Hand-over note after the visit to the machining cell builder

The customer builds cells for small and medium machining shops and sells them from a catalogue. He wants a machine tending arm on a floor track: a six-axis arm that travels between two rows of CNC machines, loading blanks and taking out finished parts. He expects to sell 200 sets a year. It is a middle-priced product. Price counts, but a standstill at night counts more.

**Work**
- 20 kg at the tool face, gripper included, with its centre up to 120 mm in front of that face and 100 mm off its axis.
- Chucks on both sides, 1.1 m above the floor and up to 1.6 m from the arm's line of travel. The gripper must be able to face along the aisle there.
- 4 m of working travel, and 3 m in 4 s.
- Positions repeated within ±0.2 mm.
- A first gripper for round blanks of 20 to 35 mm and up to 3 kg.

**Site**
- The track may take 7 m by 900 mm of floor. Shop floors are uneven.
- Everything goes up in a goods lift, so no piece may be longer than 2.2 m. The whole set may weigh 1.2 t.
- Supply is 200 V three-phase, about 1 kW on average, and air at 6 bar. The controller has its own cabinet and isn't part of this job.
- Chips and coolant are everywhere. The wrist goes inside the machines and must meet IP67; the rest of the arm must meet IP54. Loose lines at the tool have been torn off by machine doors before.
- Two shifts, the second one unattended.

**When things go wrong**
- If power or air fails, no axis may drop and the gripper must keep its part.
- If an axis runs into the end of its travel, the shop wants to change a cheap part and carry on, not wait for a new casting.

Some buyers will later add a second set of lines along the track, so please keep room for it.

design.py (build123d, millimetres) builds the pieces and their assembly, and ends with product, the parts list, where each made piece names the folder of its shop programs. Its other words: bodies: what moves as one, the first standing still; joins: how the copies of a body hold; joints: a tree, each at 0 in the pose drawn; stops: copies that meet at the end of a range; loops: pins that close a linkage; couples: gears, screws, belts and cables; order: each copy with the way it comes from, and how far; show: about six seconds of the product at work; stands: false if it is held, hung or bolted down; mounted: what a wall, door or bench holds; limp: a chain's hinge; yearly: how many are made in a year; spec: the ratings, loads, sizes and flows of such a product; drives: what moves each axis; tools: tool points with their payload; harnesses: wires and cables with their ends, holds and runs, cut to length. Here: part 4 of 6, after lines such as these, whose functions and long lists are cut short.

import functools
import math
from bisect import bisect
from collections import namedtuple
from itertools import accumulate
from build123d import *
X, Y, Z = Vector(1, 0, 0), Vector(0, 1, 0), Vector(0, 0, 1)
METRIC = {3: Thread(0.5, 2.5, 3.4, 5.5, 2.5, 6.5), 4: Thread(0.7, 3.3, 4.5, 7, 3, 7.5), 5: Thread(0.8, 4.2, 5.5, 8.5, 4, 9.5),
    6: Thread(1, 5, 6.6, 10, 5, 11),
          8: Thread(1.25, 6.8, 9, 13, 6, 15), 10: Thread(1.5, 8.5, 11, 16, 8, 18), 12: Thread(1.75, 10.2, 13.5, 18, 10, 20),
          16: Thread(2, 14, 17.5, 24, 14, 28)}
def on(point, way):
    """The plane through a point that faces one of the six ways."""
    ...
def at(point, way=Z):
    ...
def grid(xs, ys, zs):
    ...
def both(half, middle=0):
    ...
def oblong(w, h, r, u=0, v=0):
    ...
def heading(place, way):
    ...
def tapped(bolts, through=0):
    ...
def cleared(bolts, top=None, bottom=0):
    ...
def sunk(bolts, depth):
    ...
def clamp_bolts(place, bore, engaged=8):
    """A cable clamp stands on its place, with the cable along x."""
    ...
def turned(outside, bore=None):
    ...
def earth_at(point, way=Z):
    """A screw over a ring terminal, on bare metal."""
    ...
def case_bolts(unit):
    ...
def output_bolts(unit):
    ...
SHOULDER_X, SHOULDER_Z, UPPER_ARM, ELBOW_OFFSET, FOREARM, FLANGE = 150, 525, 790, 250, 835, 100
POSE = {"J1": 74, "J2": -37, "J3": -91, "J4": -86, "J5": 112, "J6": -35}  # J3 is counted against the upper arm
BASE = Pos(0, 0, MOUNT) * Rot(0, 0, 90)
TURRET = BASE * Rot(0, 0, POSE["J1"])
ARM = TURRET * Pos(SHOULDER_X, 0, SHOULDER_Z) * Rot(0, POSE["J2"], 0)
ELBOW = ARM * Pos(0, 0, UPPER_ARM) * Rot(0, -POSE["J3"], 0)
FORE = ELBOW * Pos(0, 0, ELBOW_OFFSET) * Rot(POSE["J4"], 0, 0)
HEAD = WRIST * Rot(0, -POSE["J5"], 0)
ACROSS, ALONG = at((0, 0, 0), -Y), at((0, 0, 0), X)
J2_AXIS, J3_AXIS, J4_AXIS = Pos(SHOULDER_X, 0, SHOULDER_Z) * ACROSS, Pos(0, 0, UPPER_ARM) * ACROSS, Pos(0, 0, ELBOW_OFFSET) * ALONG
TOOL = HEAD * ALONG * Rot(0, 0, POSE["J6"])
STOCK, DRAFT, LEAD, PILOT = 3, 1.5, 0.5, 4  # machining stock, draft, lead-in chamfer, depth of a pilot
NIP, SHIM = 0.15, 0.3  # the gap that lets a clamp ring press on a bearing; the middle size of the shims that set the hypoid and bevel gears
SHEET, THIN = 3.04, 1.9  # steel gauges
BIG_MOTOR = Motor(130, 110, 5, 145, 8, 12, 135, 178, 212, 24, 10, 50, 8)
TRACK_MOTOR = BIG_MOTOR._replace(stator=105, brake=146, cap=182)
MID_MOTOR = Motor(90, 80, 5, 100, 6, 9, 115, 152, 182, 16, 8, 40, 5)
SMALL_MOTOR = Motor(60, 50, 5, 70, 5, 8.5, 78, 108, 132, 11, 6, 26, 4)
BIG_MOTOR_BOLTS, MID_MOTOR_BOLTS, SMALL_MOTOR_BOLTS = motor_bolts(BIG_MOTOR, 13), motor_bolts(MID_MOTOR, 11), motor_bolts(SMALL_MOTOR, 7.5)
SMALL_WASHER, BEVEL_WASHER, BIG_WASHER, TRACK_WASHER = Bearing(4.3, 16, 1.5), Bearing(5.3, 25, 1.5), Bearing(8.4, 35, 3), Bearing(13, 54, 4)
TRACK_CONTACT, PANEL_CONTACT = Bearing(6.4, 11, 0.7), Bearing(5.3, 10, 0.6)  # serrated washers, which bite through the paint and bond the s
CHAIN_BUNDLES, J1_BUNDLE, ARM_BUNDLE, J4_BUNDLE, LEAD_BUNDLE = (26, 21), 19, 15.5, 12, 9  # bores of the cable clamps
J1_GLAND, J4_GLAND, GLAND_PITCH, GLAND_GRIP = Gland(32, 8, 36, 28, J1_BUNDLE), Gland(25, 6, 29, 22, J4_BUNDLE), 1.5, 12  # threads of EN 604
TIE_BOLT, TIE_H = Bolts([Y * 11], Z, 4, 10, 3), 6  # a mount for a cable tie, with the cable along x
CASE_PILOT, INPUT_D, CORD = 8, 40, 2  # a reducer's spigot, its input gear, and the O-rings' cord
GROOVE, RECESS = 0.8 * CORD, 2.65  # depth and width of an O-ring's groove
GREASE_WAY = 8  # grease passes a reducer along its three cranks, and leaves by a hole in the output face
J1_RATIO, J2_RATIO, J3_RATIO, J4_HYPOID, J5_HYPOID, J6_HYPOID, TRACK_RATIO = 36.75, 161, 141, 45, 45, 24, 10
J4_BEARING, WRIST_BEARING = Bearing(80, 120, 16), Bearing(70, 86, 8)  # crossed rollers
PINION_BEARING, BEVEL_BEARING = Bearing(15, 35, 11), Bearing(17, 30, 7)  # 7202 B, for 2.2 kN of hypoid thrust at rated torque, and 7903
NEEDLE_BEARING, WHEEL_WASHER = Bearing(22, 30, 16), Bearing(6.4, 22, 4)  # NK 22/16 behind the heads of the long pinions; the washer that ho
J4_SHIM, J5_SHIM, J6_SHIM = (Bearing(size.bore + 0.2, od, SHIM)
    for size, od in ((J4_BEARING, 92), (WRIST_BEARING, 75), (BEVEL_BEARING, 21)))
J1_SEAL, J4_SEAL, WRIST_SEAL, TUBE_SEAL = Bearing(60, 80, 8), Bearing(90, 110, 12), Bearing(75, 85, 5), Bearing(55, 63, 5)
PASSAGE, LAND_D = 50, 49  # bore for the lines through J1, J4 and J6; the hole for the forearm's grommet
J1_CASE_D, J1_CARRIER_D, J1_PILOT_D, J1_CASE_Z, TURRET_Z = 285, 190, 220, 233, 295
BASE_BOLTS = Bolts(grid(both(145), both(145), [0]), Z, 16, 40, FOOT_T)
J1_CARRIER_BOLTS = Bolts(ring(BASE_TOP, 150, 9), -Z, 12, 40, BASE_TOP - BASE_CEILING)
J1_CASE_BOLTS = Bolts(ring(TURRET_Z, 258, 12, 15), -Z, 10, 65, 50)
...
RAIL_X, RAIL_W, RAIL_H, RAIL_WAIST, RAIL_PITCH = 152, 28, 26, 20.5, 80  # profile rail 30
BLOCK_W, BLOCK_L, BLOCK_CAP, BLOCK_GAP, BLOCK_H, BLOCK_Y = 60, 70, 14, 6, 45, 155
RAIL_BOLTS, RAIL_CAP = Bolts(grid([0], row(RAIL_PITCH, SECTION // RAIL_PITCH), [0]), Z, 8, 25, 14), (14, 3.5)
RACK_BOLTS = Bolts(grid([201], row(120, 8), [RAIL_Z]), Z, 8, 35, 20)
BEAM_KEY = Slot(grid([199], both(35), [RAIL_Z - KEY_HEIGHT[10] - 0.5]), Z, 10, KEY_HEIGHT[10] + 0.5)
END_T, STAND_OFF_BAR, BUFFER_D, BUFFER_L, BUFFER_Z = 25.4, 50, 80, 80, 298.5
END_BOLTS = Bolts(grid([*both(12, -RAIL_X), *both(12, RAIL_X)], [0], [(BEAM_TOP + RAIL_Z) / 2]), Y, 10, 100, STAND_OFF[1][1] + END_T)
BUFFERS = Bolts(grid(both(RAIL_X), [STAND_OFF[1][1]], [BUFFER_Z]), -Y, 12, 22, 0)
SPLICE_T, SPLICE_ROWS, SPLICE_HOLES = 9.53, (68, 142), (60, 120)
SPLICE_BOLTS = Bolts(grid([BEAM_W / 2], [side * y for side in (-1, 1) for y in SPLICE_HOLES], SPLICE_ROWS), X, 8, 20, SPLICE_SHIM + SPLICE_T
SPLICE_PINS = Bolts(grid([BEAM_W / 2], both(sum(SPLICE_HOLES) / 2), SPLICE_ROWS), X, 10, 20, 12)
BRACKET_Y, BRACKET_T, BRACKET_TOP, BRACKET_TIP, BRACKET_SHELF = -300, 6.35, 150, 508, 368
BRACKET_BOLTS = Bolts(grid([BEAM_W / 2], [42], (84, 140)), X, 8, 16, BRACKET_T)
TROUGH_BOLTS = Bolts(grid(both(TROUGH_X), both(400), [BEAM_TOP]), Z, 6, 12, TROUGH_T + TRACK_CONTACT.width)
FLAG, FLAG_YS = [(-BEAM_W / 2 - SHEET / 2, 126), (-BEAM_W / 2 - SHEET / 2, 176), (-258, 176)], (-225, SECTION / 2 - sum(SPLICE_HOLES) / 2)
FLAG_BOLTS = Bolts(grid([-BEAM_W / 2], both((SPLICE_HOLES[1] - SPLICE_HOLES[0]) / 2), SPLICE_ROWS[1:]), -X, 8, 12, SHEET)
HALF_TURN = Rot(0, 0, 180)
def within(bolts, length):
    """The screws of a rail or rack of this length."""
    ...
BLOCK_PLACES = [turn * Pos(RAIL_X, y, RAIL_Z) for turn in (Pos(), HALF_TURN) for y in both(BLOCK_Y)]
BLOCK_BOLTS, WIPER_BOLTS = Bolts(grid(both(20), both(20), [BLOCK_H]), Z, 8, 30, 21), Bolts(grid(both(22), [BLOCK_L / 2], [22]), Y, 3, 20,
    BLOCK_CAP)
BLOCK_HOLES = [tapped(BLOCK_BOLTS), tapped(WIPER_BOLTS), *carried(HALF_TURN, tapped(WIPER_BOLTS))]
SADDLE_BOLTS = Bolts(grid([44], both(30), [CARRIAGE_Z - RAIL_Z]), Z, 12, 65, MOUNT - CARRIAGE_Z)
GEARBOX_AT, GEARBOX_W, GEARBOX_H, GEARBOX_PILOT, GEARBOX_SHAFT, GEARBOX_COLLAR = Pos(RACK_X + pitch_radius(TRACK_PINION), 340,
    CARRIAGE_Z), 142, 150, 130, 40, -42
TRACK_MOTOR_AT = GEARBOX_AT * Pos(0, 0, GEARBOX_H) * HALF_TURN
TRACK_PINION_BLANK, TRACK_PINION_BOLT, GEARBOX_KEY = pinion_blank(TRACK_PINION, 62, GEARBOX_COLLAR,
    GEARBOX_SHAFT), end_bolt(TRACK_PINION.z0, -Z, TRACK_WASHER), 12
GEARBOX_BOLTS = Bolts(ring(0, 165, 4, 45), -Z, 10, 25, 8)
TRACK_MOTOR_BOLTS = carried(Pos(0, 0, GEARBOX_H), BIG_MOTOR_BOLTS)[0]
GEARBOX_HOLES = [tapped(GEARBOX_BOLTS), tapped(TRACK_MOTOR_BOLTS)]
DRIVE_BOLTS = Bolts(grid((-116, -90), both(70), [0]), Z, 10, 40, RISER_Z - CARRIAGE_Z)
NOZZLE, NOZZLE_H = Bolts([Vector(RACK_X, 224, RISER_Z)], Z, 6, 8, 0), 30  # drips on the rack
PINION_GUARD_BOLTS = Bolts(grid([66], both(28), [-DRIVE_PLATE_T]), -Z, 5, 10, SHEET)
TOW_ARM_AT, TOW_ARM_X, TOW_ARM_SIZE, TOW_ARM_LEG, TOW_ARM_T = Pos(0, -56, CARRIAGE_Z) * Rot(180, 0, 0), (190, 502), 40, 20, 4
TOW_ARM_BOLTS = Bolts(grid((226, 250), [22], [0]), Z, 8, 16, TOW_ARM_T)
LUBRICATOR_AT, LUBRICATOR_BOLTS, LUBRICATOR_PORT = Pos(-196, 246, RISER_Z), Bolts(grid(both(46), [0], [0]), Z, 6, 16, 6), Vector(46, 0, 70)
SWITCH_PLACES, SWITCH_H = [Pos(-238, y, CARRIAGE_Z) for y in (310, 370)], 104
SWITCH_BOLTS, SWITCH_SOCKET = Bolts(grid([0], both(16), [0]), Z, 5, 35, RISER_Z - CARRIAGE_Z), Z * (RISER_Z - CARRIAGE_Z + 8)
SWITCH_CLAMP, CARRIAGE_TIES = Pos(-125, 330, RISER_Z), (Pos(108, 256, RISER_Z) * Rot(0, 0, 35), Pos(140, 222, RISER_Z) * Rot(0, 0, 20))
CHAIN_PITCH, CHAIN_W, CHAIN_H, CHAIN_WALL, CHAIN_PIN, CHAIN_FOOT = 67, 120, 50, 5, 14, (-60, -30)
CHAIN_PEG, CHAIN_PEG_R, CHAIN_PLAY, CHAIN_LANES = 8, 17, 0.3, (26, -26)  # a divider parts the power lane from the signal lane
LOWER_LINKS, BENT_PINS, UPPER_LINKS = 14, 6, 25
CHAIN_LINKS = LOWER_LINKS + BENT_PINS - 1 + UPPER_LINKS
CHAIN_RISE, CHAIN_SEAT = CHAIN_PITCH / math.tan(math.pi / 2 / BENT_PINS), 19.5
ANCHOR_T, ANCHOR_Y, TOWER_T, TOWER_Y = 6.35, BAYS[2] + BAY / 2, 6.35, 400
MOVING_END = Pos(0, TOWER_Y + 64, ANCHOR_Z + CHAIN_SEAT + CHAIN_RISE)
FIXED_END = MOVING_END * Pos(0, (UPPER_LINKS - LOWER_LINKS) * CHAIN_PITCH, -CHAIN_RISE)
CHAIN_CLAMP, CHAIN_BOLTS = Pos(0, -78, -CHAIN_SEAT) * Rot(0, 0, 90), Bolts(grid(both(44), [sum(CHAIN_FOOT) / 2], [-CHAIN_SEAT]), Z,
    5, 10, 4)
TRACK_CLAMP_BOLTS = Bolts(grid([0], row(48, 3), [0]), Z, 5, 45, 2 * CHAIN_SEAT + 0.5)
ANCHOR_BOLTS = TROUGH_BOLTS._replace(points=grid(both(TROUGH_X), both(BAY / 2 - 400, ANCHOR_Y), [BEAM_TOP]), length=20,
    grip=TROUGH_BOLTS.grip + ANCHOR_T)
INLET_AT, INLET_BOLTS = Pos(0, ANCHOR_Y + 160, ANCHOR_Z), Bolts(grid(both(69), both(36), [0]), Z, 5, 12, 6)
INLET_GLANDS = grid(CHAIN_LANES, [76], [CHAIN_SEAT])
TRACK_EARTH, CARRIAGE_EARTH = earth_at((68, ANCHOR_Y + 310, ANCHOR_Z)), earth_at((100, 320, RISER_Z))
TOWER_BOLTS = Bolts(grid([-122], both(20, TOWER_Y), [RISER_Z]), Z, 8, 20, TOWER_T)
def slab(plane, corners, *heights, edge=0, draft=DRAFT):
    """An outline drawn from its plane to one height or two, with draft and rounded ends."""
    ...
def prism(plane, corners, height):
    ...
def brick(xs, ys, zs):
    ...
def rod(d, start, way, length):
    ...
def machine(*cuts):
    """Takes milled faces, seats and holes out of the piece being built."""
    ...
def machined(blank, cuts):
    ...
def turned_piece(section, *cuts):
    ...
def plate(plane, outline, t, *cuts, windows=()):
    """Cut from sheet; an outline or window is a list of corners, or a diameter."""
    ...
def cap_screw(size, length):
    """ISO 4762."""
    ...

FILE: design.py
def chain_cheeks(pin, root, male, stops=True):
    """Both side plates of one joint: the inner ones with pin and two stop pegs, or the outer ones with hole and slots."""
    inner = CHAIN_W / 2 - (2 * CHAIN_WALL if male else CHAIN_WALL - 0.2)
    stop_arc = Edge.make_circle(CHAIN_PEG_R, start_angle=-1 - 180 / BENT_PINS, end_angle=-0.4 if stops else 1)
    with BuildPart() as cheeks:
        with BuildSketch(Plane.YZ.offset(inner)):
            with Locations(((pin + root) / 2, 0)):
                Rectangle(abs(pin - root), CHAIN_H)
            with Locations((pin, 0)):
                Circle(CHAIN_H / 2)
                if not male:
                    Circle(CHAIN_PIN / 2, mode=Mode.SUBTRACT)
                    for turn in (0, 180):
                        SlotArc(stop_arc.rotate(Axis.Z, turn), CHAIN_PEG + CHAIN_PLAY, mode=Mode.SUBTRACT)
        extrude(amount=CHAIN_WALL - 0.2)
        if male:
            add([rod(d, (inner, y, 0), X, 2 * CHAIN_WALL)
                for d, y in ((CHAIN_PIN - CHAIN_PLAY, pin), *((CHAIN_PEG, y) for y in both(CHAIN_PEG_R, pin) if stops))])
        mirror(about=Plane.YZ)
    return cheeks.part


def make_chain_link():
    middle, half = both(CHAIN_PITCH / 2 - CHAIN_H / 2 - 1, CHAIN_PITCH / 2), CHAIN_W / 2 - 2 * CHAIN_WALL
    with BuildPart() as link:
        add([chain_cheeks(0, middle[1] - 7, False), chain_cheeks(CHAIN_PITCH, middle[0] + 7, True)])
        add(prism(Plane.YZ.offset(-CHAIN_W / 2),
            [(CHAIN_PITCH / 2 + side * y, side * z) for side in (1, -1) for y, z in ((2, -CHAIN_H / 2), (7.5, 0), (2, CHAIN_H / 2))],
            CHAIN_W))
        add(brick(both(half - 0.2), middle, both(CHAIN_H / 2)))  # cross bars
        add(brick(both(half), (0, CHAIN_PITCH), both(CHAIN_H / 2 - 5)), mode=Mode.SUBTRACT)
        add(brick(both(1.5), middle, both(CHAIN_H / 2)))  # divider
    return link.part


def chain_end(male):
    with BuildPart() as end:
        add(brick(both(CHAIN_W / 2), CHAIN_FOOT, (-CHAIN_SEAT, CHAIN_H / 2)))
        add(chain_cheeks(0, CHAIN_FOOT[1], male, stops=False))  # the bracket lets its link pivot back a little
        add(brick(both(CHAIN_W / 2 - 2 * CHAIN_WALL), CHAIN_FOOT, (CHAIN_BOLTS.grip - CHAIN_SEAT, CHAIN_H)), mode=Mode.SUBTRACT)
        machine(cleared(CHAIN_BOLTS))
    return end.part


def make_base_connector():
    with BuildPart() as housing:
        add(prism(Plane.XY, oblong(CONNECTOR_W + 20, CONNECTOR_H, 4), CONNECTOR_BOLTS.grip))
        add(prism(Plane.XY, oblong(CONNECTOR_W, CONNECTOR_H, 5), CONNECTOR_OUT))
        add(prism(Plane.XY.offset(-CONNECTOR_IN), oblong(CONNECTOR_W - 8, CONNECTOR_H - 10, 3), CONNECTOR_IN + CONNECTOR_OUT + 10))
        machine(cleared(CONNECTOR_BOLTS))
    return housing.part


def make_connector_hood():
    with BuildPart() as hood:
        add(slab(Plane.XY.offset(CONNECTOR_OUT), oblong(CONNECTOR_W, CONNECTOR_H, 8), HOOD_OUT - CONNECTOR_OUT, edge=5))
        for x in both(CONNECTOR_W / 2 + 5):  # the two locking levers
            add(prism(Plane.XY.offset(CONNECTOR_OUT + 2), oblong(16, CONNECTOR_H + 14, 5, x), 12))
        add([rod(36, gland, -Y, 22) for gland in HOOD_GLANDS])
        add(prism(Plane.XY, oblong(CONNECTOR_W - 8, CONNECTOR_H - 10, 3), CONNECTOR_OUT + 10), mode=Mode.SUBTRACT)
    return hood.part


def make_battery_box():
    with BuildPart() as box:
        add(slab(Plane.XY, oblong(108, 62, 8), BATTERY_BOLTS.grip, edge=2))
        add(slab(Plane.XY.offset(BATTERY_BOLTS.grip), oblong(76, 52, 6), 3, edge=1))
        add(Pos(BATTERY_SOCKET) * brick(both(5.5), both(4), (0, 8)))
        machine(cleared(BATTERY_BOLTS))
    return box.part


def make_track_inlet():
    """The controller's plug lies flat, clear of the carriage; its cable runs along the trough and out through the end plate."""
    with BuildPart() as box:
        add(prism(Plane.XY, oblong(152, 90, 5), INLET_BOLTS.grip))
        add(prism(Plane.XY, oblong(124, 110, 4, 0, 7), 88))
        add([rod(36, gland, -Y, 16) for gland in INLET_GLANDS])
        add(prism(Plane.XZ.offset(36), oblong(86, 74, 3, 0, 46), 12), mode=Mode.SUBTRACT)
        machine(cleared(INLET_BOLTS))
    return box.part


def make_valve():
    with BuildPart() as valve:
        add(prism(Plane.XY, oblong(76, 66, 4), VALVE_BOLTS.grip))
        add(prism(Plane.XY, oblong(44, 36, 3, 2), 40))
        add(slab(Plane.XY.offset(40), oblong(30, 32, 4, 9), 32, edge=2, draft=0))
        add(prism(Plane.XY.offset(14), oblong(30, 22, 3, -32), 28))  # both solenoids
        add([*(rod(10, port, -X, 12) for port in VALVE_PORTS), rod(12, VALVE_INLET, Y, 10), rod(12, VALVE_SOCKET, Y, 7),
            rod(8, TOOL_SOCKET, -X, 6)])
        machine(cleared(VALVE_BOLTS))
    return valve.part


def make_socket_blank():
    """Covers the pad for the user's equipment."""
    return plate(on(SIDE_PAD, Y), oblong(34, 104, 5), SIDE_BOLTS.grip, cleared(SIDE_BOLTS))


def jaw_bar(xs, play):
    foot = GRIPPER_Z + GRIPPER_H - 16
    return brick(xs, both(JAW_W / 2 + 4 + play),
        (foot - play, foot + 8 + play)).fuse(brick(xs, both(JAW_W / 2 + play), (foot, JAW_TOP))).clean()


def make_gripper():
    with BuildPart() as case:
        add(slab(Plane.XY.offset(GRIPPER_Z), oblong(GRIPPER_W, GRIPPER_T, 6), GRIPPER_H, edge=2, draft=0))
        add([turn * jaw_bar((JAW_X[0] - JAW_STROKE, JAW_X[1]), 0.04) for turn in (Pos(), HALF_TURN)], mode=Mode.SUBTRACT)
        machine(cleared(GRIPPER_BOLTS), sunk(GRIPPER_BOLTS, GRIPPER_H - GRIPPER_BOLTS.grip), *GRIPPER_HOLES)
    return case.part


def make_holding_valve():
    with BuildPart() as valve:
        add(prism(Plane.XY.offset(GRIPPER_Z), oblong(34, 12, 5, 0, GRIPPER_PORTS[0].Y), -HOLDING_BOLTS.grip))
        add([rod(8, port, Z, 10) for port in GRIPPER_PORTS])
        machine(cleared(HOLDING_BOLTS))
    return valve.part


def make_jaw_sensor():
    return turned_piece(turned((-JAW_SENSOR.length, JAW_SENSOR.size, 0, 11, 3, 8, SENSOR_SOCKET.Z)))


def make_jaw():
    return machined(jaw_bar(JAW_X, 0), [tapped(FINGER_BOLTS)])


# ---------------------------------------------------------------- parts list: what each piece is, and the body and place of each copy
PIECES, COPIES = {}, {}
S235, S355, C45, ALLOY, CASE_STEEL = "mild steel S235", "structural steel S355", "steel C45", "alloy steel 42CrMo4", "case-hardening steel 16MnCr5"
IRON, A356, AL6061 = "cast iron", "aluminium A356", "aluminium 6061-T6"
DUCTILE_IRON = "ductile iron"  # EN-GJS-500-7, so that in a crash the stops give before turret and upper arm do
YELLOW, GREY, DARK, BLACK = "#e8b400 paint", "#8c8d8a paint", "#3c3d3c paint", "#161616 paint"
BRIGHT, ZINC, BLACKENED = "steel", "zinc steel", "blackened steel"
COVER, RED, ANODISED, PLASTIC, RUBBER = "#e8b400 plastic", "#a8201a plastic", "black anodised", "black plastic", "black rubber"
# A site is a body with a frame on it.
Site = namedtuple("Site", "body place")


def site(body, *frames):
    return [Site(body, frame) for frame in frames or [Pos()]]


def each(sites, *places):
    return [Site(body, frame * place) for body, frame in sites for place in places]


def lifted(sites, *heights, way=Z):
    return each(sites, *(at(Z * z, way) for z in heights))


def made(name, material, finish, sites):
    PIECES[name], COPIES[name] = {"folder": name.lower().replace(" ", "_"), "material": material, "finish": finish}, sites


def bought(name, what, material, finish, grams, sites, holes=(), stud=None):
    threads = [{"male": False, "d": hole.size, "pitch": METRIC[hole.size].pitch, "from": list(p), "to": list(p - hole.way * hole.tap)}
        for hole in holes for p in hole.points]
    threads += [{"male": True, "d": stud.size, "pitch": METRIC[stud.size].pitch, "from": [0, 0, 0],
        "to": [0, 0, -stud.length]}] if stud else []
    PIECES[name], COPIES[name] = {"bought": what, "material": material, "finish": finish, "grams": grams,
        **({"threads": threads} if threads else {})}, sites


def heads(sites, bolts, up=None):
    return each(sites, *(at(p + bolts.way * (bolts.grip if up is None else up), bolts.way) for p in bolts.points))


SCREWS = {}


def screws(name, sites, bolts, finish=BLACKENED):
    SCREWS[name] = bolts.size, round(bolts.length)
    PIECES[name], COPIES[name] = {"bought": "ISO4762 M%dx%d" % SCREWS[name], "finish": finish}, heads(sites, bolts)


def dowels(name, sites, pins):
    bought(name, f"dowel pin ISO 8734 {pins.size}m6 x {pins.length}", "steel", BRIGHT, round(pins.size ** 2 * pins.length / 162),
        heads(sites, pins, pins.grip - pins.length))


def end_washers(name, sites, bolt, size):
    bought(f"{name} washer", f"hardened shaft end washer {size.bore} x {size.od} x {size.width}", "steel", BLACKENED,
        round(size.od ** 2 * size.width / 170), heads(sites, bolt, bolt.grip - size.width))
    screws(f"{name} screw", sites, bolt)


def o_rings(name, d, sites):
    bought(name, f"O-ring {round(d)} x {CORD} NBR 70", "rubber NBR", RUBBER, 1, sites)


def groove_rings(name, groove, sites):
    o_rings(name, groove.d, lifted(sites, groove.start + groove.width / 2))


def lip_seals(name, size, sites):
    bought(name, f"rotary shaft seal {size.bore} x {size.od} x {size.width} NBR", "rubber NBR", RUBBER, 20, sites)


def bearings(name, what, grams, inner, outer):
    bought(f"{name} inner", what, "steel", BRIGHT, grams / 2, inner)
    bought(f"{name} outer", what, "steel", BRIGHT, grams / 2, outer)


def motors(name, rating, motor, grams, stators, rotors, cap, holes=(), encoder="battery-backed absolute encoder"):
    what = f"AC servo motor {motor.frame} flange, 200 V {rating}, IP67, with 24 V brake and {encoder}"
    bought(f"{name} stator", what, "steel", BLACK, round(0.57 * grams), stators)
    bought(f"{name} rotor", what, "steel", BRIGHT, round(0.2 * grams), rotors, holes)
    bought(f"{name} brake", what, "steel", BLACK, round(0.19 * grams), stators)
    bought(f"{name} encoder", what, "PA6", cap, round(0.04 * grams), stators)


def reducer(name, what, grams, case, carrier, drive, carrier_bolts, input_holes=()):
    bought(f"{name} case", what, "steel", BLACK, round(0.42 * grams), case)
    bought(f"{name} carrier", what, "steel", BLACKENED, round(0.53 * grams), carrier, [tapped(carrier_bolts)])
    bought(f"{name} input", what, "steel", BRIGHT, round(0.05 * grams), drive, input_holes)


def clamps(name, bore, sites):
    bought(name, f"split cable clamp for {bore} mm", "PA6", PLASTIC, bore, sites)
    screws(f"{name} screw", sites, clamp_bolts(Pos(), bore))


def glands(name, gland, sites):
    bought(name, f"split cable gland M{gland.thread} x {GLAND_PITCH} for {gland.bore} mm, IP67", "PA6", PLASTIC, gland.thread, sites)
    PIECES[name]["threads"] = [{"male": True, "d": gland.thread, "pitch": GLAND_PITCH, "from": [0, 0, 0], "to": [0, 0, -gland.length]}]


def meshing(sites, gear):
    """Turned by half a pitch, so that a gap faces the wheel's tooth."""
    return each(sites, Rot(0, 0, 180 / gear.teeth))


def keyed(sites, slot):
    return each(sites, Plane((slot.points[0] + slot.points[1]) / 2, x_dir=Z, z_dir=slot.way).location)


def pin_angles(rolled):
    """How far each pin of the energy chain is bent when so many more links have rolled down into the trough."""
    turned_by = lambda k: min(max(k - LOWER_LINKS - rolled, 0), BENT_PINS) * 180 / BENT_PINS
    return [turned_by(k + 1) - turned_by(k) for k in range(CHAIN_LINKS + 1)]


def link_places(angles):
    """Each link's first pin, and the last link's second."""
    return list(accumulate(angles[1:], lambda place, angle: place * Pos(0, CHAIN_PITCH) * Rot(angle, 0, 0),
        initial=FIXED_END * Rot(angles[0], 0, 0)))


# Track
track = site("track")
sections, bays = (each(track, *(Pos(0, y) for y in ys)) for ys in (SECTIONS, BAYS))
rails, short_rails = (each(track, *map(Pos, grid(both(RAIL_X), ys, [RAIL_Z]))) for ys in (JOINTS, SHORT_RAIL_YS))
racks, short_racks = (each(track, *(Pos(0, y) for y in ys)) for ys in (RACK_YS, SHORT_RACK_YS))
brackets = each(bays, Pos(0, BRACKET_Y))
splices = each(sections[1:], Pos(0, -SECTION / 2), Pos(0, -SECTION / 2) * HALF_TURN)
track_ends = site("track", Pos(0, TRACK_START) * HALF_TURN, Pos(0, TRACK_END))
flags = site("track", Pos(0, SECTIONS[0] + FLAG_YS[0]), Pos(0, SECTIONS[-1] + FLAG_YS[1]))
made("Beam tube", S235, GREY, sections)
made("Left seat bar", S235, GREY, bays)
made("Right seat bar", S235, GREY, bays)
made("Foot plate", S235, GREY, bays)
bought("Jack screw", f"levelling screw M{JACK_BOLTS.size} x {JACK_BOLTS.length} with captive swivel foot {JACK_FOOT_D}", "steel", BLACKENED, 340,
    heads(bays, JACK_BOLTS), stud=JACK_BOLTS)
PIECES["Lock nut"], COPIES["Lock nut"] = {"bought": "ISO4032 M16"}, heads(bays, JACK_BOLTS, 0)
bought("Floor anchor", "bonded floor anchor M16 with washer and nut", "steel", ZINC, 140, heads(bays, ANCHORS, 0))
bought("Beam key", "parallel key DIN 6885 A 10 x 8 x 80", "steel", BRIGHT, 49,
    each(track, *(Pos(BEAM_KEY.points[0].X, y, BEAM_KEY.points[0].Z) * Rot(0, 0, 90) for y in JOINTS)))
made("Splice shim", S235, ZINC, each(splices, Pos(), Pos(0, 0, sum(SPLICE_ROWS)) * Rot(180, 0, 0)))
made("Splice plate", S235, GREY, splices)
screws("Splice screw", splices, SPLICE_BOLTS)
dowels("Splice dowel", splices, SPLICE_PINS)
bought("Rail", f"profile guide rail 30 x {SECTION}", "steel", BRIGHT, 8600, rails)
bought("Short rail", f"profile guide rail 30 x {BAY}", "steel", BRIGHT, 4300, short_rails)
screws("Rail screw", rails, RAIL_BOLTS)
COPIES["Rail screw"] += heads(short_rails, within(RAIL_BOLTS, BAY))
bought("Rail cap", "press-in cap for the screw holes of rail 30", "acetal (POM)", PLASTIC, 1, lifted(COPIES["Rail screw"], RAIL_H - RAIL_BOLTS.grip))
made("Rack", C45, BLACKENED, racks)
made("Short rack", C45, BLACKENED, short_racks)
screws("Rack screw", bays, RACK_BOLTS)
made("Trough", S235, GREY, bays)
screws("Trough screw", bays, TROUGH_BOLTS)
COPIES["Trough screw"] = [copy for copy in COPIES["Trough screw"] if abs(copy.place.position.Y - ANCHOR_Y) > BAY / 4]
made("Side bracket", S355, GREY, brackets)
screws("Bracket screw", brackets, BRACKET_BOLTS)
made("Beam cap", S235, GREY, track_ends)
made("End plate", S235, GREY, track_ends)
made("Stand off", S235, GREY, each(track_ends, Pos(), Pos(-2 * RAIL_X, 0)))
screws("End plate screw", track_ends, END_BOLTS)
bought("Buffer", f"cellular polyurethane buffer {BUFFER_D} x {BUFFER_L}, 700 J, with steel face plate and M12 stud", "rubber", RUBBER, 650, heads(track_ends, BUFFERS),
    stud=BUFFERS)
made("Limit flag", S235, ZINC, flags)
screws("Flag screw", flags, FLAG_BOLTS)
made("Anchor plate", S235, GREY, track)
screws("Anchor plate screw", track, ANCHOR_BOLTS)
bought("Contact washer", "serrated washer DIN 6798 A 6.4", "steel", ZINC, 0.3,
    lifted(COPIES["Trough screw"] + COPIES["Anchor plate screw"], -TRACK_CONTACT.width))
bought("Track inlet", "heavy-duty connector 32 B, angled surface housing with eight modules and two multi-cable glands", "aluminium", GREY, 950,
    each(track, INLET_AT))
screws("Inlet screw", each(track, INLET_AT), INLET_BOLTS)

# Carriage
carriage = site("carriage")
blocks, drive, switches = each(carriage, *BLOCK_PLACES), each(carriage, GEARBOX_AT), each(carriage, *SWITCH_PLACES)
track_pinion, track_rotor = site("track pinion", GEARBOX_AT), site("track rotor", TRACK_MOTOR_AT)
GEARBOX = f"planetary gearbox {GEARBOX_W}, {TRACK_RATIO}:1, 450 N m"
bought("Guide block", "ball guide block 30", "steel", BRIGHT, 820, blocks, BLOCK_HOLES)
bought("Wiper", "end wiper with oil pad for guide block 30", "acetal (POM)", RED, 20, each(blocks, Pos(), HALF_TURN))
screws("Wiper screw", COPIES["Wiper"], WIPER_BOLTS)
made("Saddle", S235, GREY, blocks)
screws("Block screw", blocks, BLOCK_BOLTS)
made("Carriage", S235, GREY, carriage)
made("Riser", S235, GREY, carriage)
screws("Saddle screw", blocks, SADDLE_BOLTS)
made("Drive plate", S235, GREY, drive)
screws("Drive plate screw", drive, DRIVE_BOLTS)
bought("Gearbox case", GEARBOX, "steel", "aluminium", 11000, drive, GEARBOX_HOLES)
bought("Gearbox output", GEARBOX, "steel", BRIGHT, 4200, track_pinion, [tapped(TRACK_PINION_BOLT)])
bought("Gearbox input", GEARBOX, "steel", BRIGHT, 700, lifted(track_rotor, 0, way=-Z))
screws("Gearbox screw", drive, GEARBOX_BOLTS)
made("Track pinion", CASE_STEEL, BRIGHT, track_pinion)
end_washers("Track pinion", track_pinion, TRACK_PINION_BOLT, TRACK_WASHER)
made("Pinion guard", S235, DARK, drive)
screws("Pinion guard screw", drive, PINION_GUARD_BOLTS)
motors("Track motor", "1.8 kW 5.7 N m 8 A", TRACK_MOTOR, 8200, each(carriage, TRACK_MOTOR_AT), track_rotor, PLASTIC,
    encoder="geared multi-turn absolute encoder, 4096 turns without a battery")
screws("Track motor screw", drive, TRACK_MOTOR_BOLTS)
bought("Nozzle", "oil drip nozzle M6 with 4 mm push-in fitting", "brass", "brass", 25, heads(carriage, NOZZLE), stud=NOZZLE)
bought("Lubricator", "battery-driven oil lubricator 0.4 l", "PC", "#9a9c9e plastic", 1100, each(carriage, LUBRICATOR_AT))
screws("Lubricator screw", each(carriage, LUBRICATOR_AT), LUBRICATOR_BOLTS)
bought("Limit switch", "inductive limit switch 24 V, 8 mm range, normally closed, with M12 socket", "PBT-GF30", PLASTIC, 150, switches,
    [tapped(SWITCH_BOLTS)])
screws("Switch screw", switches, SWITCH_BOLTS)
made("Tow arm", S355, ZINC, each(carriage, TOW_ARM_AT))  # with the side brackets, ready for a second chain
screws("Tow arm screw", each(carriage, TOW_ARM_AT), TOW_ARM_BOLTS)
made("Chain tower", S235, GREY, carriage)
screws("Tower screw", carriage, TOWER_BOLTS)
chain_ends, CHAIN = each(track, FIXED_END) + each(carriage, MOVING_END), f"cambered energy chain 40 x 100 with divider, pitch {CHAIN_PITCH}, radius 125"
links = [Site(f"link {k}", place) for k, place in enumerate(link_places(pin_angles(0))[:-1], 1)]
bought("Chain link", f"link of {CHAIN}", "PA6-GF30", PLASTIC, 100, links)
bought("Fixed chain end", f"end bracket with pins for {CHAIN}", "PA6-GF30", PLASTIC, 100, chain_ends[:1])
bought("Moving chain end", f"end bracket with holes for {CHAIN}", "PA6-GF30", PLASTIC, 100, chain_ends[1:])
screws("Chain end screw", chain_ends, CHAIN_BOLTS)
bought("Track clamp", "split twin cable clamp for %d and %d mm" % CHAIN_BUNDLES, "PA6", PLASTIC, 70, each(chain_ends, CHAIN_CLAMP))
screws("Track clamp screw", COPIES["Track clamp"], TRACK_CLAMP_BOLTS)

# Base, J1 and turret
base, turret = each(carriage, BASE), site("turret", TURRET)
panel, centre_gear = each(base, PANEL_AT), site("centre gear", TURRET)
connector, battery, board = (each(panel, place) for place in (CONNECTOR_AT, BATTERY_AT, BOARD_AT))
big_motors = each(turret, J1_MOTOR_AT, J2_MOTOR_AT)
j1_rotor, j2_rotor = meshing(site("J1 rotor", TURRET * J1_MOTOR_AT), J1_PINION), site("J2 rotor", TURRET * J2_MOTOR_AT)
made("Base", IRON, DARK, base)
dowels("Base dowel", base, BASE_PINS)
screws("Base screw", base, BASE_BOLTS)
made("J1 stop", S355, BLACKENED, base)
screws("J1 stop screw", base, J1_STOP_BOLTS)
dowels("J1 stop dowel", base, J1_STOP_PINS)
made("Cable tube", ALLOY, BRIGHT, base)
groove_rings("Cable tube O-ring", TUBE_GROOVE, base)
screws("Cable tube screw", base, TUBE_BOLTS)
made("Floor gasket", "rubber NBR", RUBBER, base)
made("Base floor", S235, ZINC, base)
screws("Base floor screw", base, FLOOR_BOLTS)
made("Panel gasket", "rubber NBR", RUBBER, base)
made("Connector panel", S235, DARK, panel)
screws("Panel screw", base, PANEL_BOLTS)
bought("Panel washer", "serrated washer DIN 6798 A 5.3", "steel", ZINC, 0.2, lifted(COPIES["Panel screw"], -PANEL_CONTACT.width))
CONNECTOR = "heavy-duty connector 24 B with six modules, hood with two multi-cable glands, and locking levers"
bought("Base connector", CONNECTOR, "aluminium", GREY, 400, connector)
bought("Connector hood", CONNECTOR, "aluminium", GREY, 520, connector)
screws("Connector screw", connector, CONNECTOR_BOLTS)
bought("Battery box", "battery box with four AA cells in series, 6 V", "ABS", PLASTIC, 170, battery)
screws("Battery box screw", battery, BATTERY_BOLTS)
made("Encoder board", "FR4", "green plastic", board)
bought("Board spacer", f"spacer 3.2 x 6 x {SPACER_H}", "brass", "brass", 1, heads(board, BOARD_BOLTS, 0))
screws("Board screw", board, BOARD_BOLTS)
made("Panel bracket", S235, ZINC, panel)
screws("Panel bracket screw", panel, PANEL_BRACKET_BOLTS)
reducer("J1 reducer", f"hollow cycloidal reducer 120C, {J1_RATIO}:1, 1176 N m, with main bearings for a moment of 3920 N m", 26000, each(turret, Pos()), base,
    centre_gear, J1_CARRIER_BOLTS, [tapped(CENTRE_GEAR_BOLTS)])
o_rings("J1 O-ring", J1_PILOT_D - 2 * GROOVE, lifted(turret, TURRET_Z + CASE_PILOT / 2))
port_rings = each(base, Pos(J1_CRANK - Z * GROOVE / 2))
screws("J1 carrier screw", base, J1_CARRIER_BOLTS)
screws("J1 case screw", turret, J1_CASE_BOLTS)
made("Centre gear", CASE_STEEL, BRIGHT, centre_gear)
screws("Centre gear screw", centre_gear, CENTRE_GEAR_BOLTS)
made("Turret", DUCTILE_IRON, YELLOW, turret)
lip_seals("J1 seal", J1_SEAL, lifted(turret, J1_SEAL_Z, way=-Z))
made("Stand pipe", AL6061, ANODISED, turret)
glands("J1 line seal", J1_GLAND, lifted(turret, PIPE_TOP))
made("J1 dog", S355, YELLOW, turret)
screws("J1 dog screw", turret, DOG_BOLTS)
dowels("J1 dog dowel", turret, DOG_PINS)
motors("Main motor", "2.5 kW 8 N m 11 A", BIG_MOTOR, 10500, big_motors, j1_rotor + j2_rotor, RED, [tapped(J1_PINION_BOLT)])
o_rings("Main motor O-ring", BIG_MOTOR.pilot + CORD, lifted(big_motors, -GROOVE / 2))
screws("Main motor screw", big_motors, BIG_MOTOR_BOLTS)
made("J1 pinion", CASE_STEEL, BRIGHT, j1_rotor)
end_washers("J1 pinion", j1_rotor, J1_PINION_BOLT, BIG_WASHER)
made("Cable shield", S355, YELLOW, turret)
screws("Cable shield screw", turret, CABLE_SHIELD_BOLTS)
clamps("J1 clamp", J1_BUNDLE, each(panel, BASE_CLAMP) + each(turret, J1_CLAMP))
made("Shoulder cover", "ABS", COVER, turret)
screws("Shoulder cover screw", turret, SHOULDER_COVER_BOLTS)

# J2, upper arm and J3
arm, elbow = site("upper arm", ARM), site("elbow", ELBOW)
j2_case, j3_case, j3_motor, j3_rotor = each(turret, J2_REDUCER_AT), each(elbow, J3_REDUCER_AT), each(elbow, J3_MOTOR_AT), site("J3 rotor",
    ELBOW * J3_MOTOR_AT)

for joint, what, grams, case, rotor, hub in (("J2", f"125N, {J2_RATIO}:1, 1225", 13900, j2_case, j2_rotor, ARM_HUBS[0]),
    ("J3", f"42N, {J3_RATIO}:1, 410", 6300, j3_case, j3_rotor, ARM_HUBS[1])):
    carrier = lifted(each(arm, hub.place), -ARM_FACE - hub.unit.length)
    reducer(f"{joint} reducer", f"cycloidal reducer {what} N m, with main bearings", grams, case, carrier,
        lifted(rotor, -hub.unit.wall, way=-Z), output_bolts(hub.unit))
    o_rings(f"{joint} O-ring", hub.unit.body - 2 * GROOVE, lifted(case, -CASE_PILOT / 2))
    screws(f"{joint} case screw", case, case_bolts(hub.unit))
    screws(f"{joint} carrier screw", carrier, output_bolts(hub.unit))
    port_rings += lifted(carrier, hub.unit.length + PILOT + GROOVE / 2)
    made(f"{joint} cap", S235, YELLOW, each(arm, hub.place))
    screws(f"{joint} cap screw", each(arm, hub.place), cap_bolts(hub))
made("Upper arm", DUCTILE_IRON, YELLOW, arm)
o_rings("Port O-ring", GREASE_WAY, port_rings)
for stop, axis in ((J2_STOP, each(turret, J2_AXIS)), (J3_STOP, each(elbow, ACROSS))):
    stops, studs = each(axis, stop_place(stop)), bumper_studs(stop)
    made(f"{stop.joint} stop", S355, BLACKENED, stops)
    screws(f"{stop.joint} stop screw", stops, stop.bolts)
    dowels(f"{stop.joint} stop dowel", stops, stop.pins)
    bought(f"{stop.joint} bumper", "polyurethane bumper %d x %d with M%d x %d stud, 90 Shore A" % stop.bumper, "rubber", RUBBER,
        round(stop.bumper.d ** 2 * stop.bumper.length / 650), [copy for stud in studs for copy in heads(stops, stud)], stud=studs[0])
for size, d in zip(("Large", "Middle", "Small"), BUNGS):
    bought(f"{size} bung", f"blanking plug for a {d} mm hole", "rubber NBR", RUBBER, d // 5,
        each(arm, *(at((x, BUNG_Y, z), Y) for x, z, hole in ARM_HOLES if hole == d)))
made("Arm duct", S235, YELLOW, arm)
screws("Arm duct screw", arm, ARM_DUCT_BOLTS)
clamps("Arm clamp", ARM_BUNDLE, each(turret, J2_CLAMP) + each(arm, *ARM_CLAMPS) + each(elbow, J3_CLAMP))
motors("J3 motor", "1.2 kW 3.8 N m 6 A", MID_MOTOR, 5200, j3_motor, j3_rotor, RED)
o_rings("J3 motor O-ring", MID_MOTOR.pilot + CORD, lifted(j3_motor, -GROOVE / 2))
screws("J3 motor screw", j3_motor, MID_MOTOR_BOLTS)
made("Elbow housing", A356, YELLOW, elbow)
made("Elbow cover", "ABS", COVER, elbow)
screws("Elbow cover screw", elbow, ELBOW_COVER_BOLTS)
made("Cable guard", S355, ZINC, elbow)
screws("Cable guard screw", elbow, GUARD_BOLTS)
bought("Grommet", f"grommet for a {GUARD_HOLE.d} mm hole", "rubber NBR", RUBBER, 3, each(elbow, at(GUARD_HOLE.points[0] - Y * SHEET, Y)))
clamps("J4 clamp", J4_BUNDLE, each(elbow, J4_CLAMP))
PIECES["Clamp nut"], COPIES["Clamp nut"] = {"bought": "ISO4032 M5"}, [
    nut for name, bore in (("J1 clamp", J1_BUNDLE), ("J4 clamp", J4_BUNDLE))
        for nut in lifted(heads(COPIES[name], clamp_bolts(Pos(), bore), 0), -SHEET, way=-Z)]
bought("Valve", "bistable double-solenoid valve 5/2, 24 V 2 W, on a sub-base with push-in fittings and a sensor socket", "aluminium", ANODISED, 380, each(elbow, VALVE_AT))
screws("Valve screw", each(elbow, VALVE_AT), VALVE_BOLTS)
made("Socket blank", S235, BLACK, elbow)
screws("Socket blank screw", elbow, SIDE_BOLTS)

# The motor, spur stage and hypoid pinion of J4, J5 and J6
forearm, head = site("forearm", FORE), site("head", HEAD)
wrist = each(forearm, Pos(FOREARM, 0, 0))
stages, small_motors = each(elbow, J4_STAGE) + each(wrist, J5_STAGE, J6_STAGE), each(elbow, J4_MOTOR_AT) + each(wrist, J5_MOTOR_AT,
    J6_MOTOR_AT)
WRIST_AXES = "J4", "J5", "J6"
pinions = [Site(f"{joint} pinion", stage.place) for joint, stage in zip(WRIST_AXES, stages)]
small_rotors = meshing([Site(f"{joint} rotor", stage.place * MOTOR_IN_STAGE) for joint, stage in zip(WRIST_AXES, stages)], MOTOR_PINION)
motors("Wrist motor", "0.4 kW 1.3 N m 2.6 A", SMALL_MOTOR, 1700, small_motors, small_rotors, RED, [tapped(MOTOR_PINION_BOLT)])
o_rings("Wrist motor O-ring", SMALL_MOTOR.pilot + CORD, lifted(small_motors, -GROOVE / 2))
screws("Wrist motor screw", small_motors, SMALL_MOTOR_BOLTS)
made("Motor pinion", CASE_STEEL, BRIGHT, small_rotors)
end_washers("Motor pinion", small_rotors, MOTOR_PINION_BOLT, SMALL_WASHER)
made("Spur wheel", CASE_STEEL, BRIGHT, pinions)
bought("Spur wheel key", "parallel key DIN 6885 A 5 x 5 x 10", "steel", BRIGHT, 2, keyed(pinions, WHEEL_KEY))
end_washers("Spur wheel", pinions, WHEEL_BOLT, WHEEL_WASHER)
made("J4 cartridge", C45, BLACKENED, stages[:1])
made("Wrist cartridge", C45, BLACKENED, stages[1:])
made("Wrist sleeve", S355, BRIGHT, pinions)
screws("J4 cartridge screw", stages[:1], J4_CARTRIDGE_BOLTS)
screws("Cartridge screw", stages[1:], WRIST_CARTRIDGE_BOLTS)
bearings("Pinion bearing", "angular contact ball bearing 7202 B, 40 degrees, 15 x 35 x 11, C 8.8 kN", 46,
    *(lifted(sites, CARTRIDGE_Z, PINION_SLEEVE[1]) for sites in (pinions, stages)))
bought("Needle bearing", "needle roller bearing NK 22/16, 22 x 30 x 16", "steel", BRIGHT, 30, lifted(stages[1:], NEEDLE_START))
made("Needle spacer", AL6061, "aluminium", stages[1:])

# J4, forearm, J5 and J6
j4_fixed, j4_turning, j5_fixed, j5_turning, j6_fixed, flange = each(elbow, J4_AXIS), each(forearm, ALONG), each(wrist, ACROSS), each(head,
    ACROSS), each(head, ALONG), site("flange", TOOL)
BEVEL_RATIO = -BEVEL_RING_TEETH / BEVEL_PINION_TEETH
bevel_shaft = site("bevel shaft", HEAD * ACROSS * Rot(0, 0, 180 / BEVEL_PINION_TEETH + POSE["J6"] * BEVEL_RATIO))
retainers = lifted(j5_fixed, WRIST_IN, way=-Z) + each(j6_fixed, Pos(0, 0, J6_RACE_END))
for joint, ratio, pinion, wheel, grams in zip(WRIST_AXES, (J4_HYPOID, J5_HYPOID, J6_HYPOID), pinions, (j4_turning, j5_turning, bevel_shaft),
    ((90, 1700), (170, 250), (170, 480))):
    what = f"hypoid reducer gear set for {joint}, {ratio}:1, lapped as a pair"
    bought(f"{joint} hypoid pinion", what, "steel", BRIGHT, grams[0], [pinion], [tapped(WHEEL_BOLT)])
    bought(f"{joint} hypoid ring", what, "steel", BRIGHT, grams[1], wheel)
for joint, size, grams, sites in zip(WRIST_AXES, (J4_SHIM, J5_SHIM, J6_SHIM), (3.8, 1.3, 0.3),
    (lifted(j4_turning, J4_BEARING_X - SHIM), lifted(j5_turning, J5_RACE_END), lifted(bevel_shaft, HUB_END, HEAD_SIDE - SHIM))):
    bought(f"{joint} shim", f"shim ring {round(size.bore)} x {size.od}, 0.2 to 0.4 thick to suit", "steel", BRIGHT, grams, sites)
made("J4 motor plate", AL6061, YELLOW, elbow)
dowels("J4 plate dowel", elbow, J4_PLATE_PINS)
screws("J4 plate screw", elbow, J4_PLATE_BOLTS)
made("J4 cover", "ABS", COVER, elbow)
screws("J4 cover screw", elbow, J4_COVER_BOLTS)
bought("Cover plug", f"snap-in blanking plug for a {J4_COVER_HOLES[0].d} mm hole", "PA6", "#d8d4c8 plastic", 1,
    each(elbow, at(J4_COVER_HOLES[0].points[0], J4_COVER_HOLES[0].way)))
bearings("J4 bearing", "crossed roller bearing 80 x 120 x 16", 700, lifted(j4_turning, J4_BEARING_X), lifted(j4_fixed, J4_BEARING_X))
made("J4 nose", AL6061, YELLOW, j4_fixed)
o_rings("J4 nose O-ring", J4_BEARING.od, lifted(j4_fixed, J4_FACE - GROOVE / 2))
screws("J4 nose screw", j4_fixed, J4_NOSE_BOLTS)
lip_seals("J4 seal", J4_SEAL, lifted(j4_fixed, J4_NOSE_END - 1, way=-Z))
made("J4 spindle", ALLOY, BRIGHT, j4_turning)
screws("J4 ring screw", j4_turning, J4_RING_BOLTS)
made("J4 lid", AL6061, "aluminium", j4_fixed)
groove_rings("J4 lid O-ring", J4_LID_GROOVE, j4_fixed)
screws("J4 lid screw", j4_fixed, J4_LID_BOLTS)
lip_seals("Tube seal", TUBE_SEAL, lifted(j4_fixed, J4_LID_SEAL_Z) + lifted(j6_fixed, HEAD_FLOOR - TUBE_SEAL.width))
glands("J4 line seal", J4_GLAND, lifted(j4_fixed, J4_LID_BOSS, way=-Z))
bought("Forearm line seal", f"split grommet for a {LAND_D} mm hole, with a {LINE_SEAL_BORE} mm beaded bore", "rubber NBR", RUBBER, 15,
    lifted(j4_turning, FOREARM_MOUTH))
made("Forearm", A356, YELLOW, forearm)
screws("Forearm screw", j4_turning, FOREARM_BOLTS)
bought("Forearm clamp", f"split cable clamp for {LEAD_BUNDLE} mm with M5 inserts", "PA6", PLASTIC, 20, each(forearm, FOREARM_CLAMP),
    FOREARM_CLAMP_HOLES)
screws("Forearm clamp screw", forearm, FOREARM_CLAMP_BOLTS)
made("Hatch gasket", "rubber NBR", RUBBER, forearm)
made("Hatch", "aluminium 5052-H32", YELLOW, forearm)
screws("Hatch screw", forearm, HATCH_BOLTS)
made("Top gasket", "rubber NBR", RUBBER, each(forearm, TOP_LID_AT))
made("Top lid", "aluminium 5052-H32", YELLOW, each(forearm, TOP_LID_AT))
screws("Top lid screw", COPIES["Top lid"], TOP_LID_BOLTS)
made("Wrist motor plate", AL6061, YELLOW, wrist)
screws("Wrist plate screw", wrist, WRIST_PLATE_BOLTS)
dowels("Wrist dowel", wrist, WRIST_PINS)
made("Wrist housing", A356, YELLOW, wrist)
screws("Wrist screw", wrist, WRIST_BOLTS)
bearings("Wrist bearing", "crossed roller bearing 70 x 86 x 8", 100,
    *(lifted(j5, WRIST_IN) + lifted(j6, J6_RACE) for j5, j6 in ((j5_turning, flange), (j5_fixed, j6_fixed))))
made("Retainer", AL6061, ANODISED, retainers)
o_rings("Retainer O-ring", WRIST_BEARING.od, lifted(retainers, -GROOVE / 2))
lip_seals("Wrist seal", WRIST_SEAL, lifted(retainers, RETAINER_T, way=-Z))
screws("J5 retainer screw", j5_fixed, J5_RETAINER_BOLTS)
made("J5 hub", ALLOY, BRIGHT, j5_turning)
screws("J5 hub screw", j5_turning, HUB_BOLTS)
dowels("J5 hub dowel", j5_turning, HUB_PINS)
screws("J5 ring screw", j5_turning, J5_RING_BOLTS)
# The bevel pair's flanks are ground after hardening, which takes the gear works' bevel grinder
BEVEL_SET = f"bevel gear set, module {BEVEL_MODULE}, {BEVEL_PINION_TEETH}:{BEVEL_RING_TEETH}, case-hardened, ground and lapped as a pair"
bought("Bevel shaft", BEVEL_SET, "steel", BRIGHT, 440, bevel_shaft, [tapped(BEVEL_END_BOLT)])
bearings("Bevel bearing", "angular contact ball bearing 7903, 17 x 30 x 7", 18,
    *(lifted(sites, HEAD_SIDE, HUB_END - BEVEL_BEARING.width) for sites in (bevel_shaft, j5_turning)))
made("Bevel sleeve", S355, BRIGHT, bevel_shaft)
bought("Bevel shaft key", "parallel key DIN 6885 A 5 x 5 x 22", "steel", BRIGHT, 4, keyed(bevel_shaft, BEVEL_KEY))
end_washers("Bevel shaft", bevel_shaft, BEVEL_END_BOLT, BEVEL_WASHER)
made("Wrist gasket", "rubber NBR", RUBBER, j5_fixed)
made("Wrist lid", AL6061, YELLOW, j5_fixed)
screws("Wrist lid screw", j5_fixed, WRIST_LID_BOLTS)
made("Wrist head", A356, YELLOW, head)
made("J6 housing", AL6061, ANODISED, j6_fixed)
groove_rings("J6 O-ring", J6_GROOVE, j6_fixed)
screws("J6 screw", j6_fixed, J6_BOLTS)
made("Tool flange", ALLOY, BLACKENED, flange)
made("J6 spacer", C45, BRIGHT, flange)
bought("Bevel ring", BEVEL_SET, "steel", BRIGHT, 350, flange)
screws("Bevel ring screw", flange, BEVEL_RING_BOLTS)
plugs = [heads(sites, plug)[0]
    for sites, some in ((base, [J1_OUTLET]), (turret, [J1_INLET, J2_INLET]), *((each(arm, hub.place), [hub_outlet(hub)]) for hub in ARM_HUBS),
        (elbow, [J3_INLET, *J4_PLUGS]), (forearm, [TOP_PLUG]), (j5_fixed, WRIST_PLUGS))
        for plug in some]
bought("Sealing plug", "screw plug M10 with bonded seal", "steel", BLACKENED, 8, plugs, stud=J1_INLET)
earths = heads(track, TRACK_EARTH, 0) + heads(carriage, CARRIAGE_EARTH, 0) + heads(panel, PANEL_EARTH, 0)
screws("Earth screw", earths, earth_at(Z * 0), ZINC)
clamps("Lead clamp", LEAD_BUNDLE, each(carriage, SWITCH_CLAMP) + each(turret, J2_LEAD_CLAMP))
ties = each(carriage, *CARRIAGE_TIES) + each(elbow, ELBOW_TIE)
bought("Tie mount", "screw-on mount for cable ties", "PA6", PLASTIC, 1, ties)
screws("Tie mount screw", ties, TIE_BOLT)

# Tool
jaws, GRIPPER = site("left jaw", TOOL) + site("right jaw",
    TOOL * HALF_TURN), f"parallel gripper 100 with double-acting air cylinder and grip-keeping spring, 2 x {JAW_STROKE} mm, 1000 N at 6 bar"
made("Adapter", AL6061, ANODISED, flange)
dowels("Tool dowel", flange, TOOL_PINS)
screws("Adapter screw", flange, TOOL_BOLTS)
bought("Gripper", GRIPPER, "aluminium", ANODISED, 1300, flange, GRIPPER_HOLES)
bought("Holding valve", "twin pilot-operated check valve, flange-mounted, with 4 mm push-in fittings", "aluminium", ANODISED, 20, flange)
screws("Holding valve screw", flange, HOLDING_BOLTS)
bought("Jaw sensor", "two-point jaw position sensor 24 V with M8 socket", "steel", BRIGHT, 8, heads(flange, JAW_SENSOR), stud=JAW_SENSOR)
bought("Line grip", f"split rubber strain relief bush {PASSAGE} x {LEAD_BUNDLE}", "rubber NBR", RUBBER, 22, lifted(flange, LINE_GRIP_Z))
bought("Gripper jaw", GRIPPER, "steel", BLACKENED, 130, jaws, [tapped(FINGER_BOLTS)])
screws("Gripper screw", flange, GRIPPER_BOLTS)
made("Finger", C45, BLACKENED, jaws)
screws("Finger screw", jaws, FINGER_BOLTS)


def copies(name, piece=None):
    piece = cap_screw(*SCREWS[name]) if piece is None else piece
    return [copy.place * piece for copy in COPIES[name]]


# ---------------------------------------------------------------- order of assembly
def named(*names):
    """A piece's name stands for all its copies."""
    return [copy for name in names for copy in ([f"{name}-{k + 1}" for k in range(len(COPIES[name]))] if name in COPIES else [name])]


def site_of(copy):
    name, number = copy.rsplit("-", 1)
    return COPIES[name][int(number) - 1]


def xyz(vector):
    return [round(v, 4) for v in vector]


def share(name, k, sets):
    """The k-th of so many equal sets of a piece's copies."""
    count = len(COPIES[name]) // sets
    return named(name)[k * count:(k + 1) * count]


def unit(name, k=0):
    """The parts of one bought motor, reducer or bearing."""
    return [f"{name} {part}-{k + 1}"
        for part in "stator case outer inner carrier output input rotor brake encoder".split() if f"{name} {part}" in COPIES]


def fit(way, travel, *names):
    """One step; the way is in the frame of its first copy."""
    return [{"put": named(*names), "from": xyz(heading(site_of(named(*names)[0]).place, way)), "travel": travel}]


def fit_each(way, travel, *names):
    return [step for copy in named(*names) for step in fit(way, travel, copy)]


def screw_in(*names):
    """Screws and nuts go on with medium thread locker, which also seals those that end in oil; earth screws go in dry."""
    ways = {}
    for copy in named(*names):
        ways.setdefault((copy.rsplit("-", 1)[0], *xyz(heading(site_of(copy).place, Z))), []).append(copy)
    return [step for (name, *_), alike in ways.items() for step in fit(Z, SCREWS.get(name, (0, 12))[1] + 2, *alike)]

def group(name, way, travel, *steps):
    """Built aside, and then fitted as one; the way is in the frame of its first copy."""
    steps = first = [step for part in steps for step in part]
    while "group" in first[0]:
        first = first[0]["steps"]
    return [{"group": name, "steps": steps}, {**fit(way, travel, *first[0]["put"])[0], "put": [f"@{name}"]}]


def wheel_on(name, way, k=0):
    return [*fit(way, 50, f"{name}-{k + 1}"), *fit(Z, 10, f"{name} washer-{k + 1}"), *screw_in(f"{name} screw-{k + 1}")]


def beam_section(k):
    return group(f"section {k + 1}", Y, 50, fit(Z, 20, f"Beam tube-{k + 1}"), fit(-Z, 10, *share("Foot plate", k, 3)),
        fit_each(Z, 20, *share("Left seat bar", k, 3), *share("Right seat bar", k, 3)),
                 fit(-Z, 62, *share("Jack screw", k, 3)), fit(Z, 45, *share("Lock nut", k, 3)))


def guide_block_on(k, way):
    return group(f"block {k + 1}", way, -TRACK_START + 2 * BLOCK_Y, fit(Z, 10, f"Guide block-{k + 1}"),
        fit_each(Y, 10, *share("Wiper", k, 4)), screw_in(*share("Wiper screw", k, 4)))


def cartridge(k, housing, *bolts):
    """A hypoid pinion in its two bearings, and then its spur wheel."""
    joint = WRIST_AXES[k]
    return [*group(f"{joint} cartridge", -Z, 160, fit(Z, 10, housing), fit(Z, 10, *unit("Pinion bearing", 2 * k + 1)),
        fit(Z, 120, f"{joint} hypoid pinion"),
                   fit(-Z, 40, f"Wrist sleeve-{k + 1}"), fit(-Z, 25, *unit("Pinion bearing", 2 * k)), fit(Z, 10, f"Spur wheel key-{k + 1}")),
                   *screw_in(*bolts), *wheel_on("Spur wheel", -Z, k)]


def wrist_motor(k):
    return [*fit(Z, 10, f"Wrist motor O-ring-{k + 1}"),
        *group(f"{WRIST_AXES[k]} motor", Z, 40, fit(Z, 10, *unit("Wrist motor", k)), wheel_on("Motor pinion", -Z, k)),
            *screw_in(*share("Wrist motor screw", k, 3))]


def reducer_on(joint):
    return [*group(f"{joint} reducer", Z, 70, fit(Z, 10, *unit(f"{joint} reducer")), fit(-Z, 60, f"{joint} O-ring")),
        *screw_in(f"{joint} case screw")]


def stop_on(joint):
    return [*fit(Z, 50, f"{joint} stop dowel"), *bolt_on(Z, 30, f"{joint} stop"), *screw_in(f"{joint} bumper")]


def clamp_on(name, k=0):
    return [*fit(Z, 10, f"{name}-{k + 1}"), *screw_in(*share(f"{name} screw", k, len(COPIES[name])))]


def bolt_on(way, travel, name, screw=None):
    return [*fit_each(way, travel, name), *screw_in(screw or f"{name} screw")]


TRACK_ORDER = [
    *map(beam_section, range(len(SECTIONS))), fit(Z, 20, "Beam key"), *(fit(Z, 15, *share("Splice dowel", k, 4)) for k in range(4)),
    fit_each(X, 20, "Splice shim"), bolt_on(X, 20, "Splice plate", "Splice screw"), fit(Z, 70, "Floor anchor"),
    fit_each(Z, 30, "Short rail"), bolt_on(Z, 30, "Rail"), fit(Z, 10, "Rail cap"),
    fit_each(Z, 40, "Short rack"), bolt_on(Z, 40, "Rack"),
    fit_each(Z, 100, "Trough"), fit(Z, 10, *named("Contact washer")[:-4]), screw_in("Trough screw"), bolt_on(X, 60, "Side bracket", "Bracket screw"),
    bolt_on(-X, 20, "Limit flag", "Flag screw"),
    fit(Z, 100, "Anchor plate"), fit(Z, 10, *named("Contact washer")[-4:]), screw_in("Anchor plate screw"),
    bolt_on(Z, 100, "Track inlet", "Inlet screw"), clamp_on("Track clamp"),
    *(guide_block_on(k, way) for k, way in ((1, -Y), (0, -Y), (2, Y), (3, Y))),
    bolt_on(Z, 30, "Saddle", "Block screw"),
    group("carriage", Z, 100, fit(Z, 10, "Carriage"), bolt_on(Z, 30, "Tow arm"), bolt_on(-Z, 40, "Limit switch", "Switch screw")),
    bolt_on(Z, 30, "Riser", "Saddle screw"), fit(Z, 30, "Base dowel"), bolt_on(Z, 30, "Lubricator"),
    bolt_on(Z, 30, "Chain tower", "Tower screw"), clamp_on("Track clamp", 1), clamp_on("Tie mount"), clamp_on("Tie mount", 1),
    clamp_on("Lead clamp"),
    fit_each(Z, 100, "Fixed chain end", "Moving chain end"), screw_in("Chain end screw"),
    [{"put": [link], "in_place": "opened"} for link in named("Chain link")],  # the chain comes with its links snapped together
    group("track drive", X, 120, fit(Z, 10, "Drive plate"), fit(Z, 100, *unit("Gearbox")), screw_in("Gearbox screw"),
        wheel_on("Track pinion", -Z), bolt_on(-Z, 90, "Pinion guard")),
    screw_in("Drive plate screw"), fit(Z, 90, "Nozzle"), fit(Z, 60, *unit("Track motor")), screw_in("Track motor screw"),
    fit_each(Y, 20, "Beam cap", "Stand off"), bolt_on(Y, 20, "End plate"), fit_each(Z, 30, "Buffer"),
    screw_in("Earth screw-1", "Earth screw-2")]
TURRET_ORDER = [
    fit(Z, 10, "Turret"), fit(-Z, 220, "Stand pipe"), fit(Z, 70, "J1 seal"),
    group("J1 reducer", -Z, 70, fit(Z, 10, *unit("J1 reducer")), fit(Z, 50, "J1 O-ring"), bolt_on(Z, 20, "Centre gear")),
    screw_in("J1 case screw"), fit(Z, 50, "J1 dog dowel"), bolt_on(-Z, 30, "J1 dog"),
    group("base", -Z, 30, fit(Z, 10, "Base"), fit(Z, 10, "Port O-ring-1")), screw_in("J1 carrier screw"),
    group("cable tube", -Z, 400, fit(Z, 10, "Cable tube"), fit(Z, 150, "Cable tube O-ring")),
    screw_in("Cable tube screw"), fit(-Z, 50, "Floor gasket"), bolt_on(-Z, 50, "Base floor"),
    screw_in("J1 line seal"), fit(Z, 30, "J1 stop dowel"), bolt_on(X, 40, "J1 stop"), stop_on("J2")]
ELBOW_ORDER = [
    fit(Z, 10, "Elbow housing"), stop_on("J3"), reducer_on("J3"), fit(Z, 10, "J3 motor O-ring"), fit(Z, 60, *unit("J3 motor")), screw_in("J3 motor screw"),
    fit(Z, 30, *unit("J4 bearing")), fit(Z, 10, "J4 nose O-ring"), bolt_on(Z, 20, "J4 nose"), fit(-Z, 20, "J4 seal"),
    fit(Z, 170, "J4 spindle"), fit(-Z, 140, "J4 shim"), bolt_on(-Z, 140, "J4 hypoid ring", "J4 ring screw"),
    bolt_on(X, 20, "Forearm"), cartridge(0, "J4 cartridge", "J4 cartridge screw"), fit(Z, 20, "J4 plate dowel"),
    group("J4 drive", -Z, 40, fit(Z, 10, "J4 motor plate"), wrist_motor(0)), screw_in("J4 plate screw"),
    group("J4 lid", -Z, 30, fit(Z, 10, "J4 lid"), fit(Z, 10, "Tube seal-1"), fit(Z, 10, "J4 lid O-ring")), screw_in("J4 lid screw"),
    screw_in("J4 line seal"), fit(Z, 70, "Forearm line seal"),
    bolt_on(-X, 120, "Cable guard"), fit(Z, 10, "Grommet"), clamp_on("J4 clamp"), screw_in(*share("Clamp nut", 2, 3)),
    clamp_on("Arm clamp", 3), clamp_on("Tie mount", 2), bolt_on(Z, 20, "Valve"), bolt_on(Y, 10, "Socket blank"),
    bolt_on(Z, 170, "Forearm clamp")]
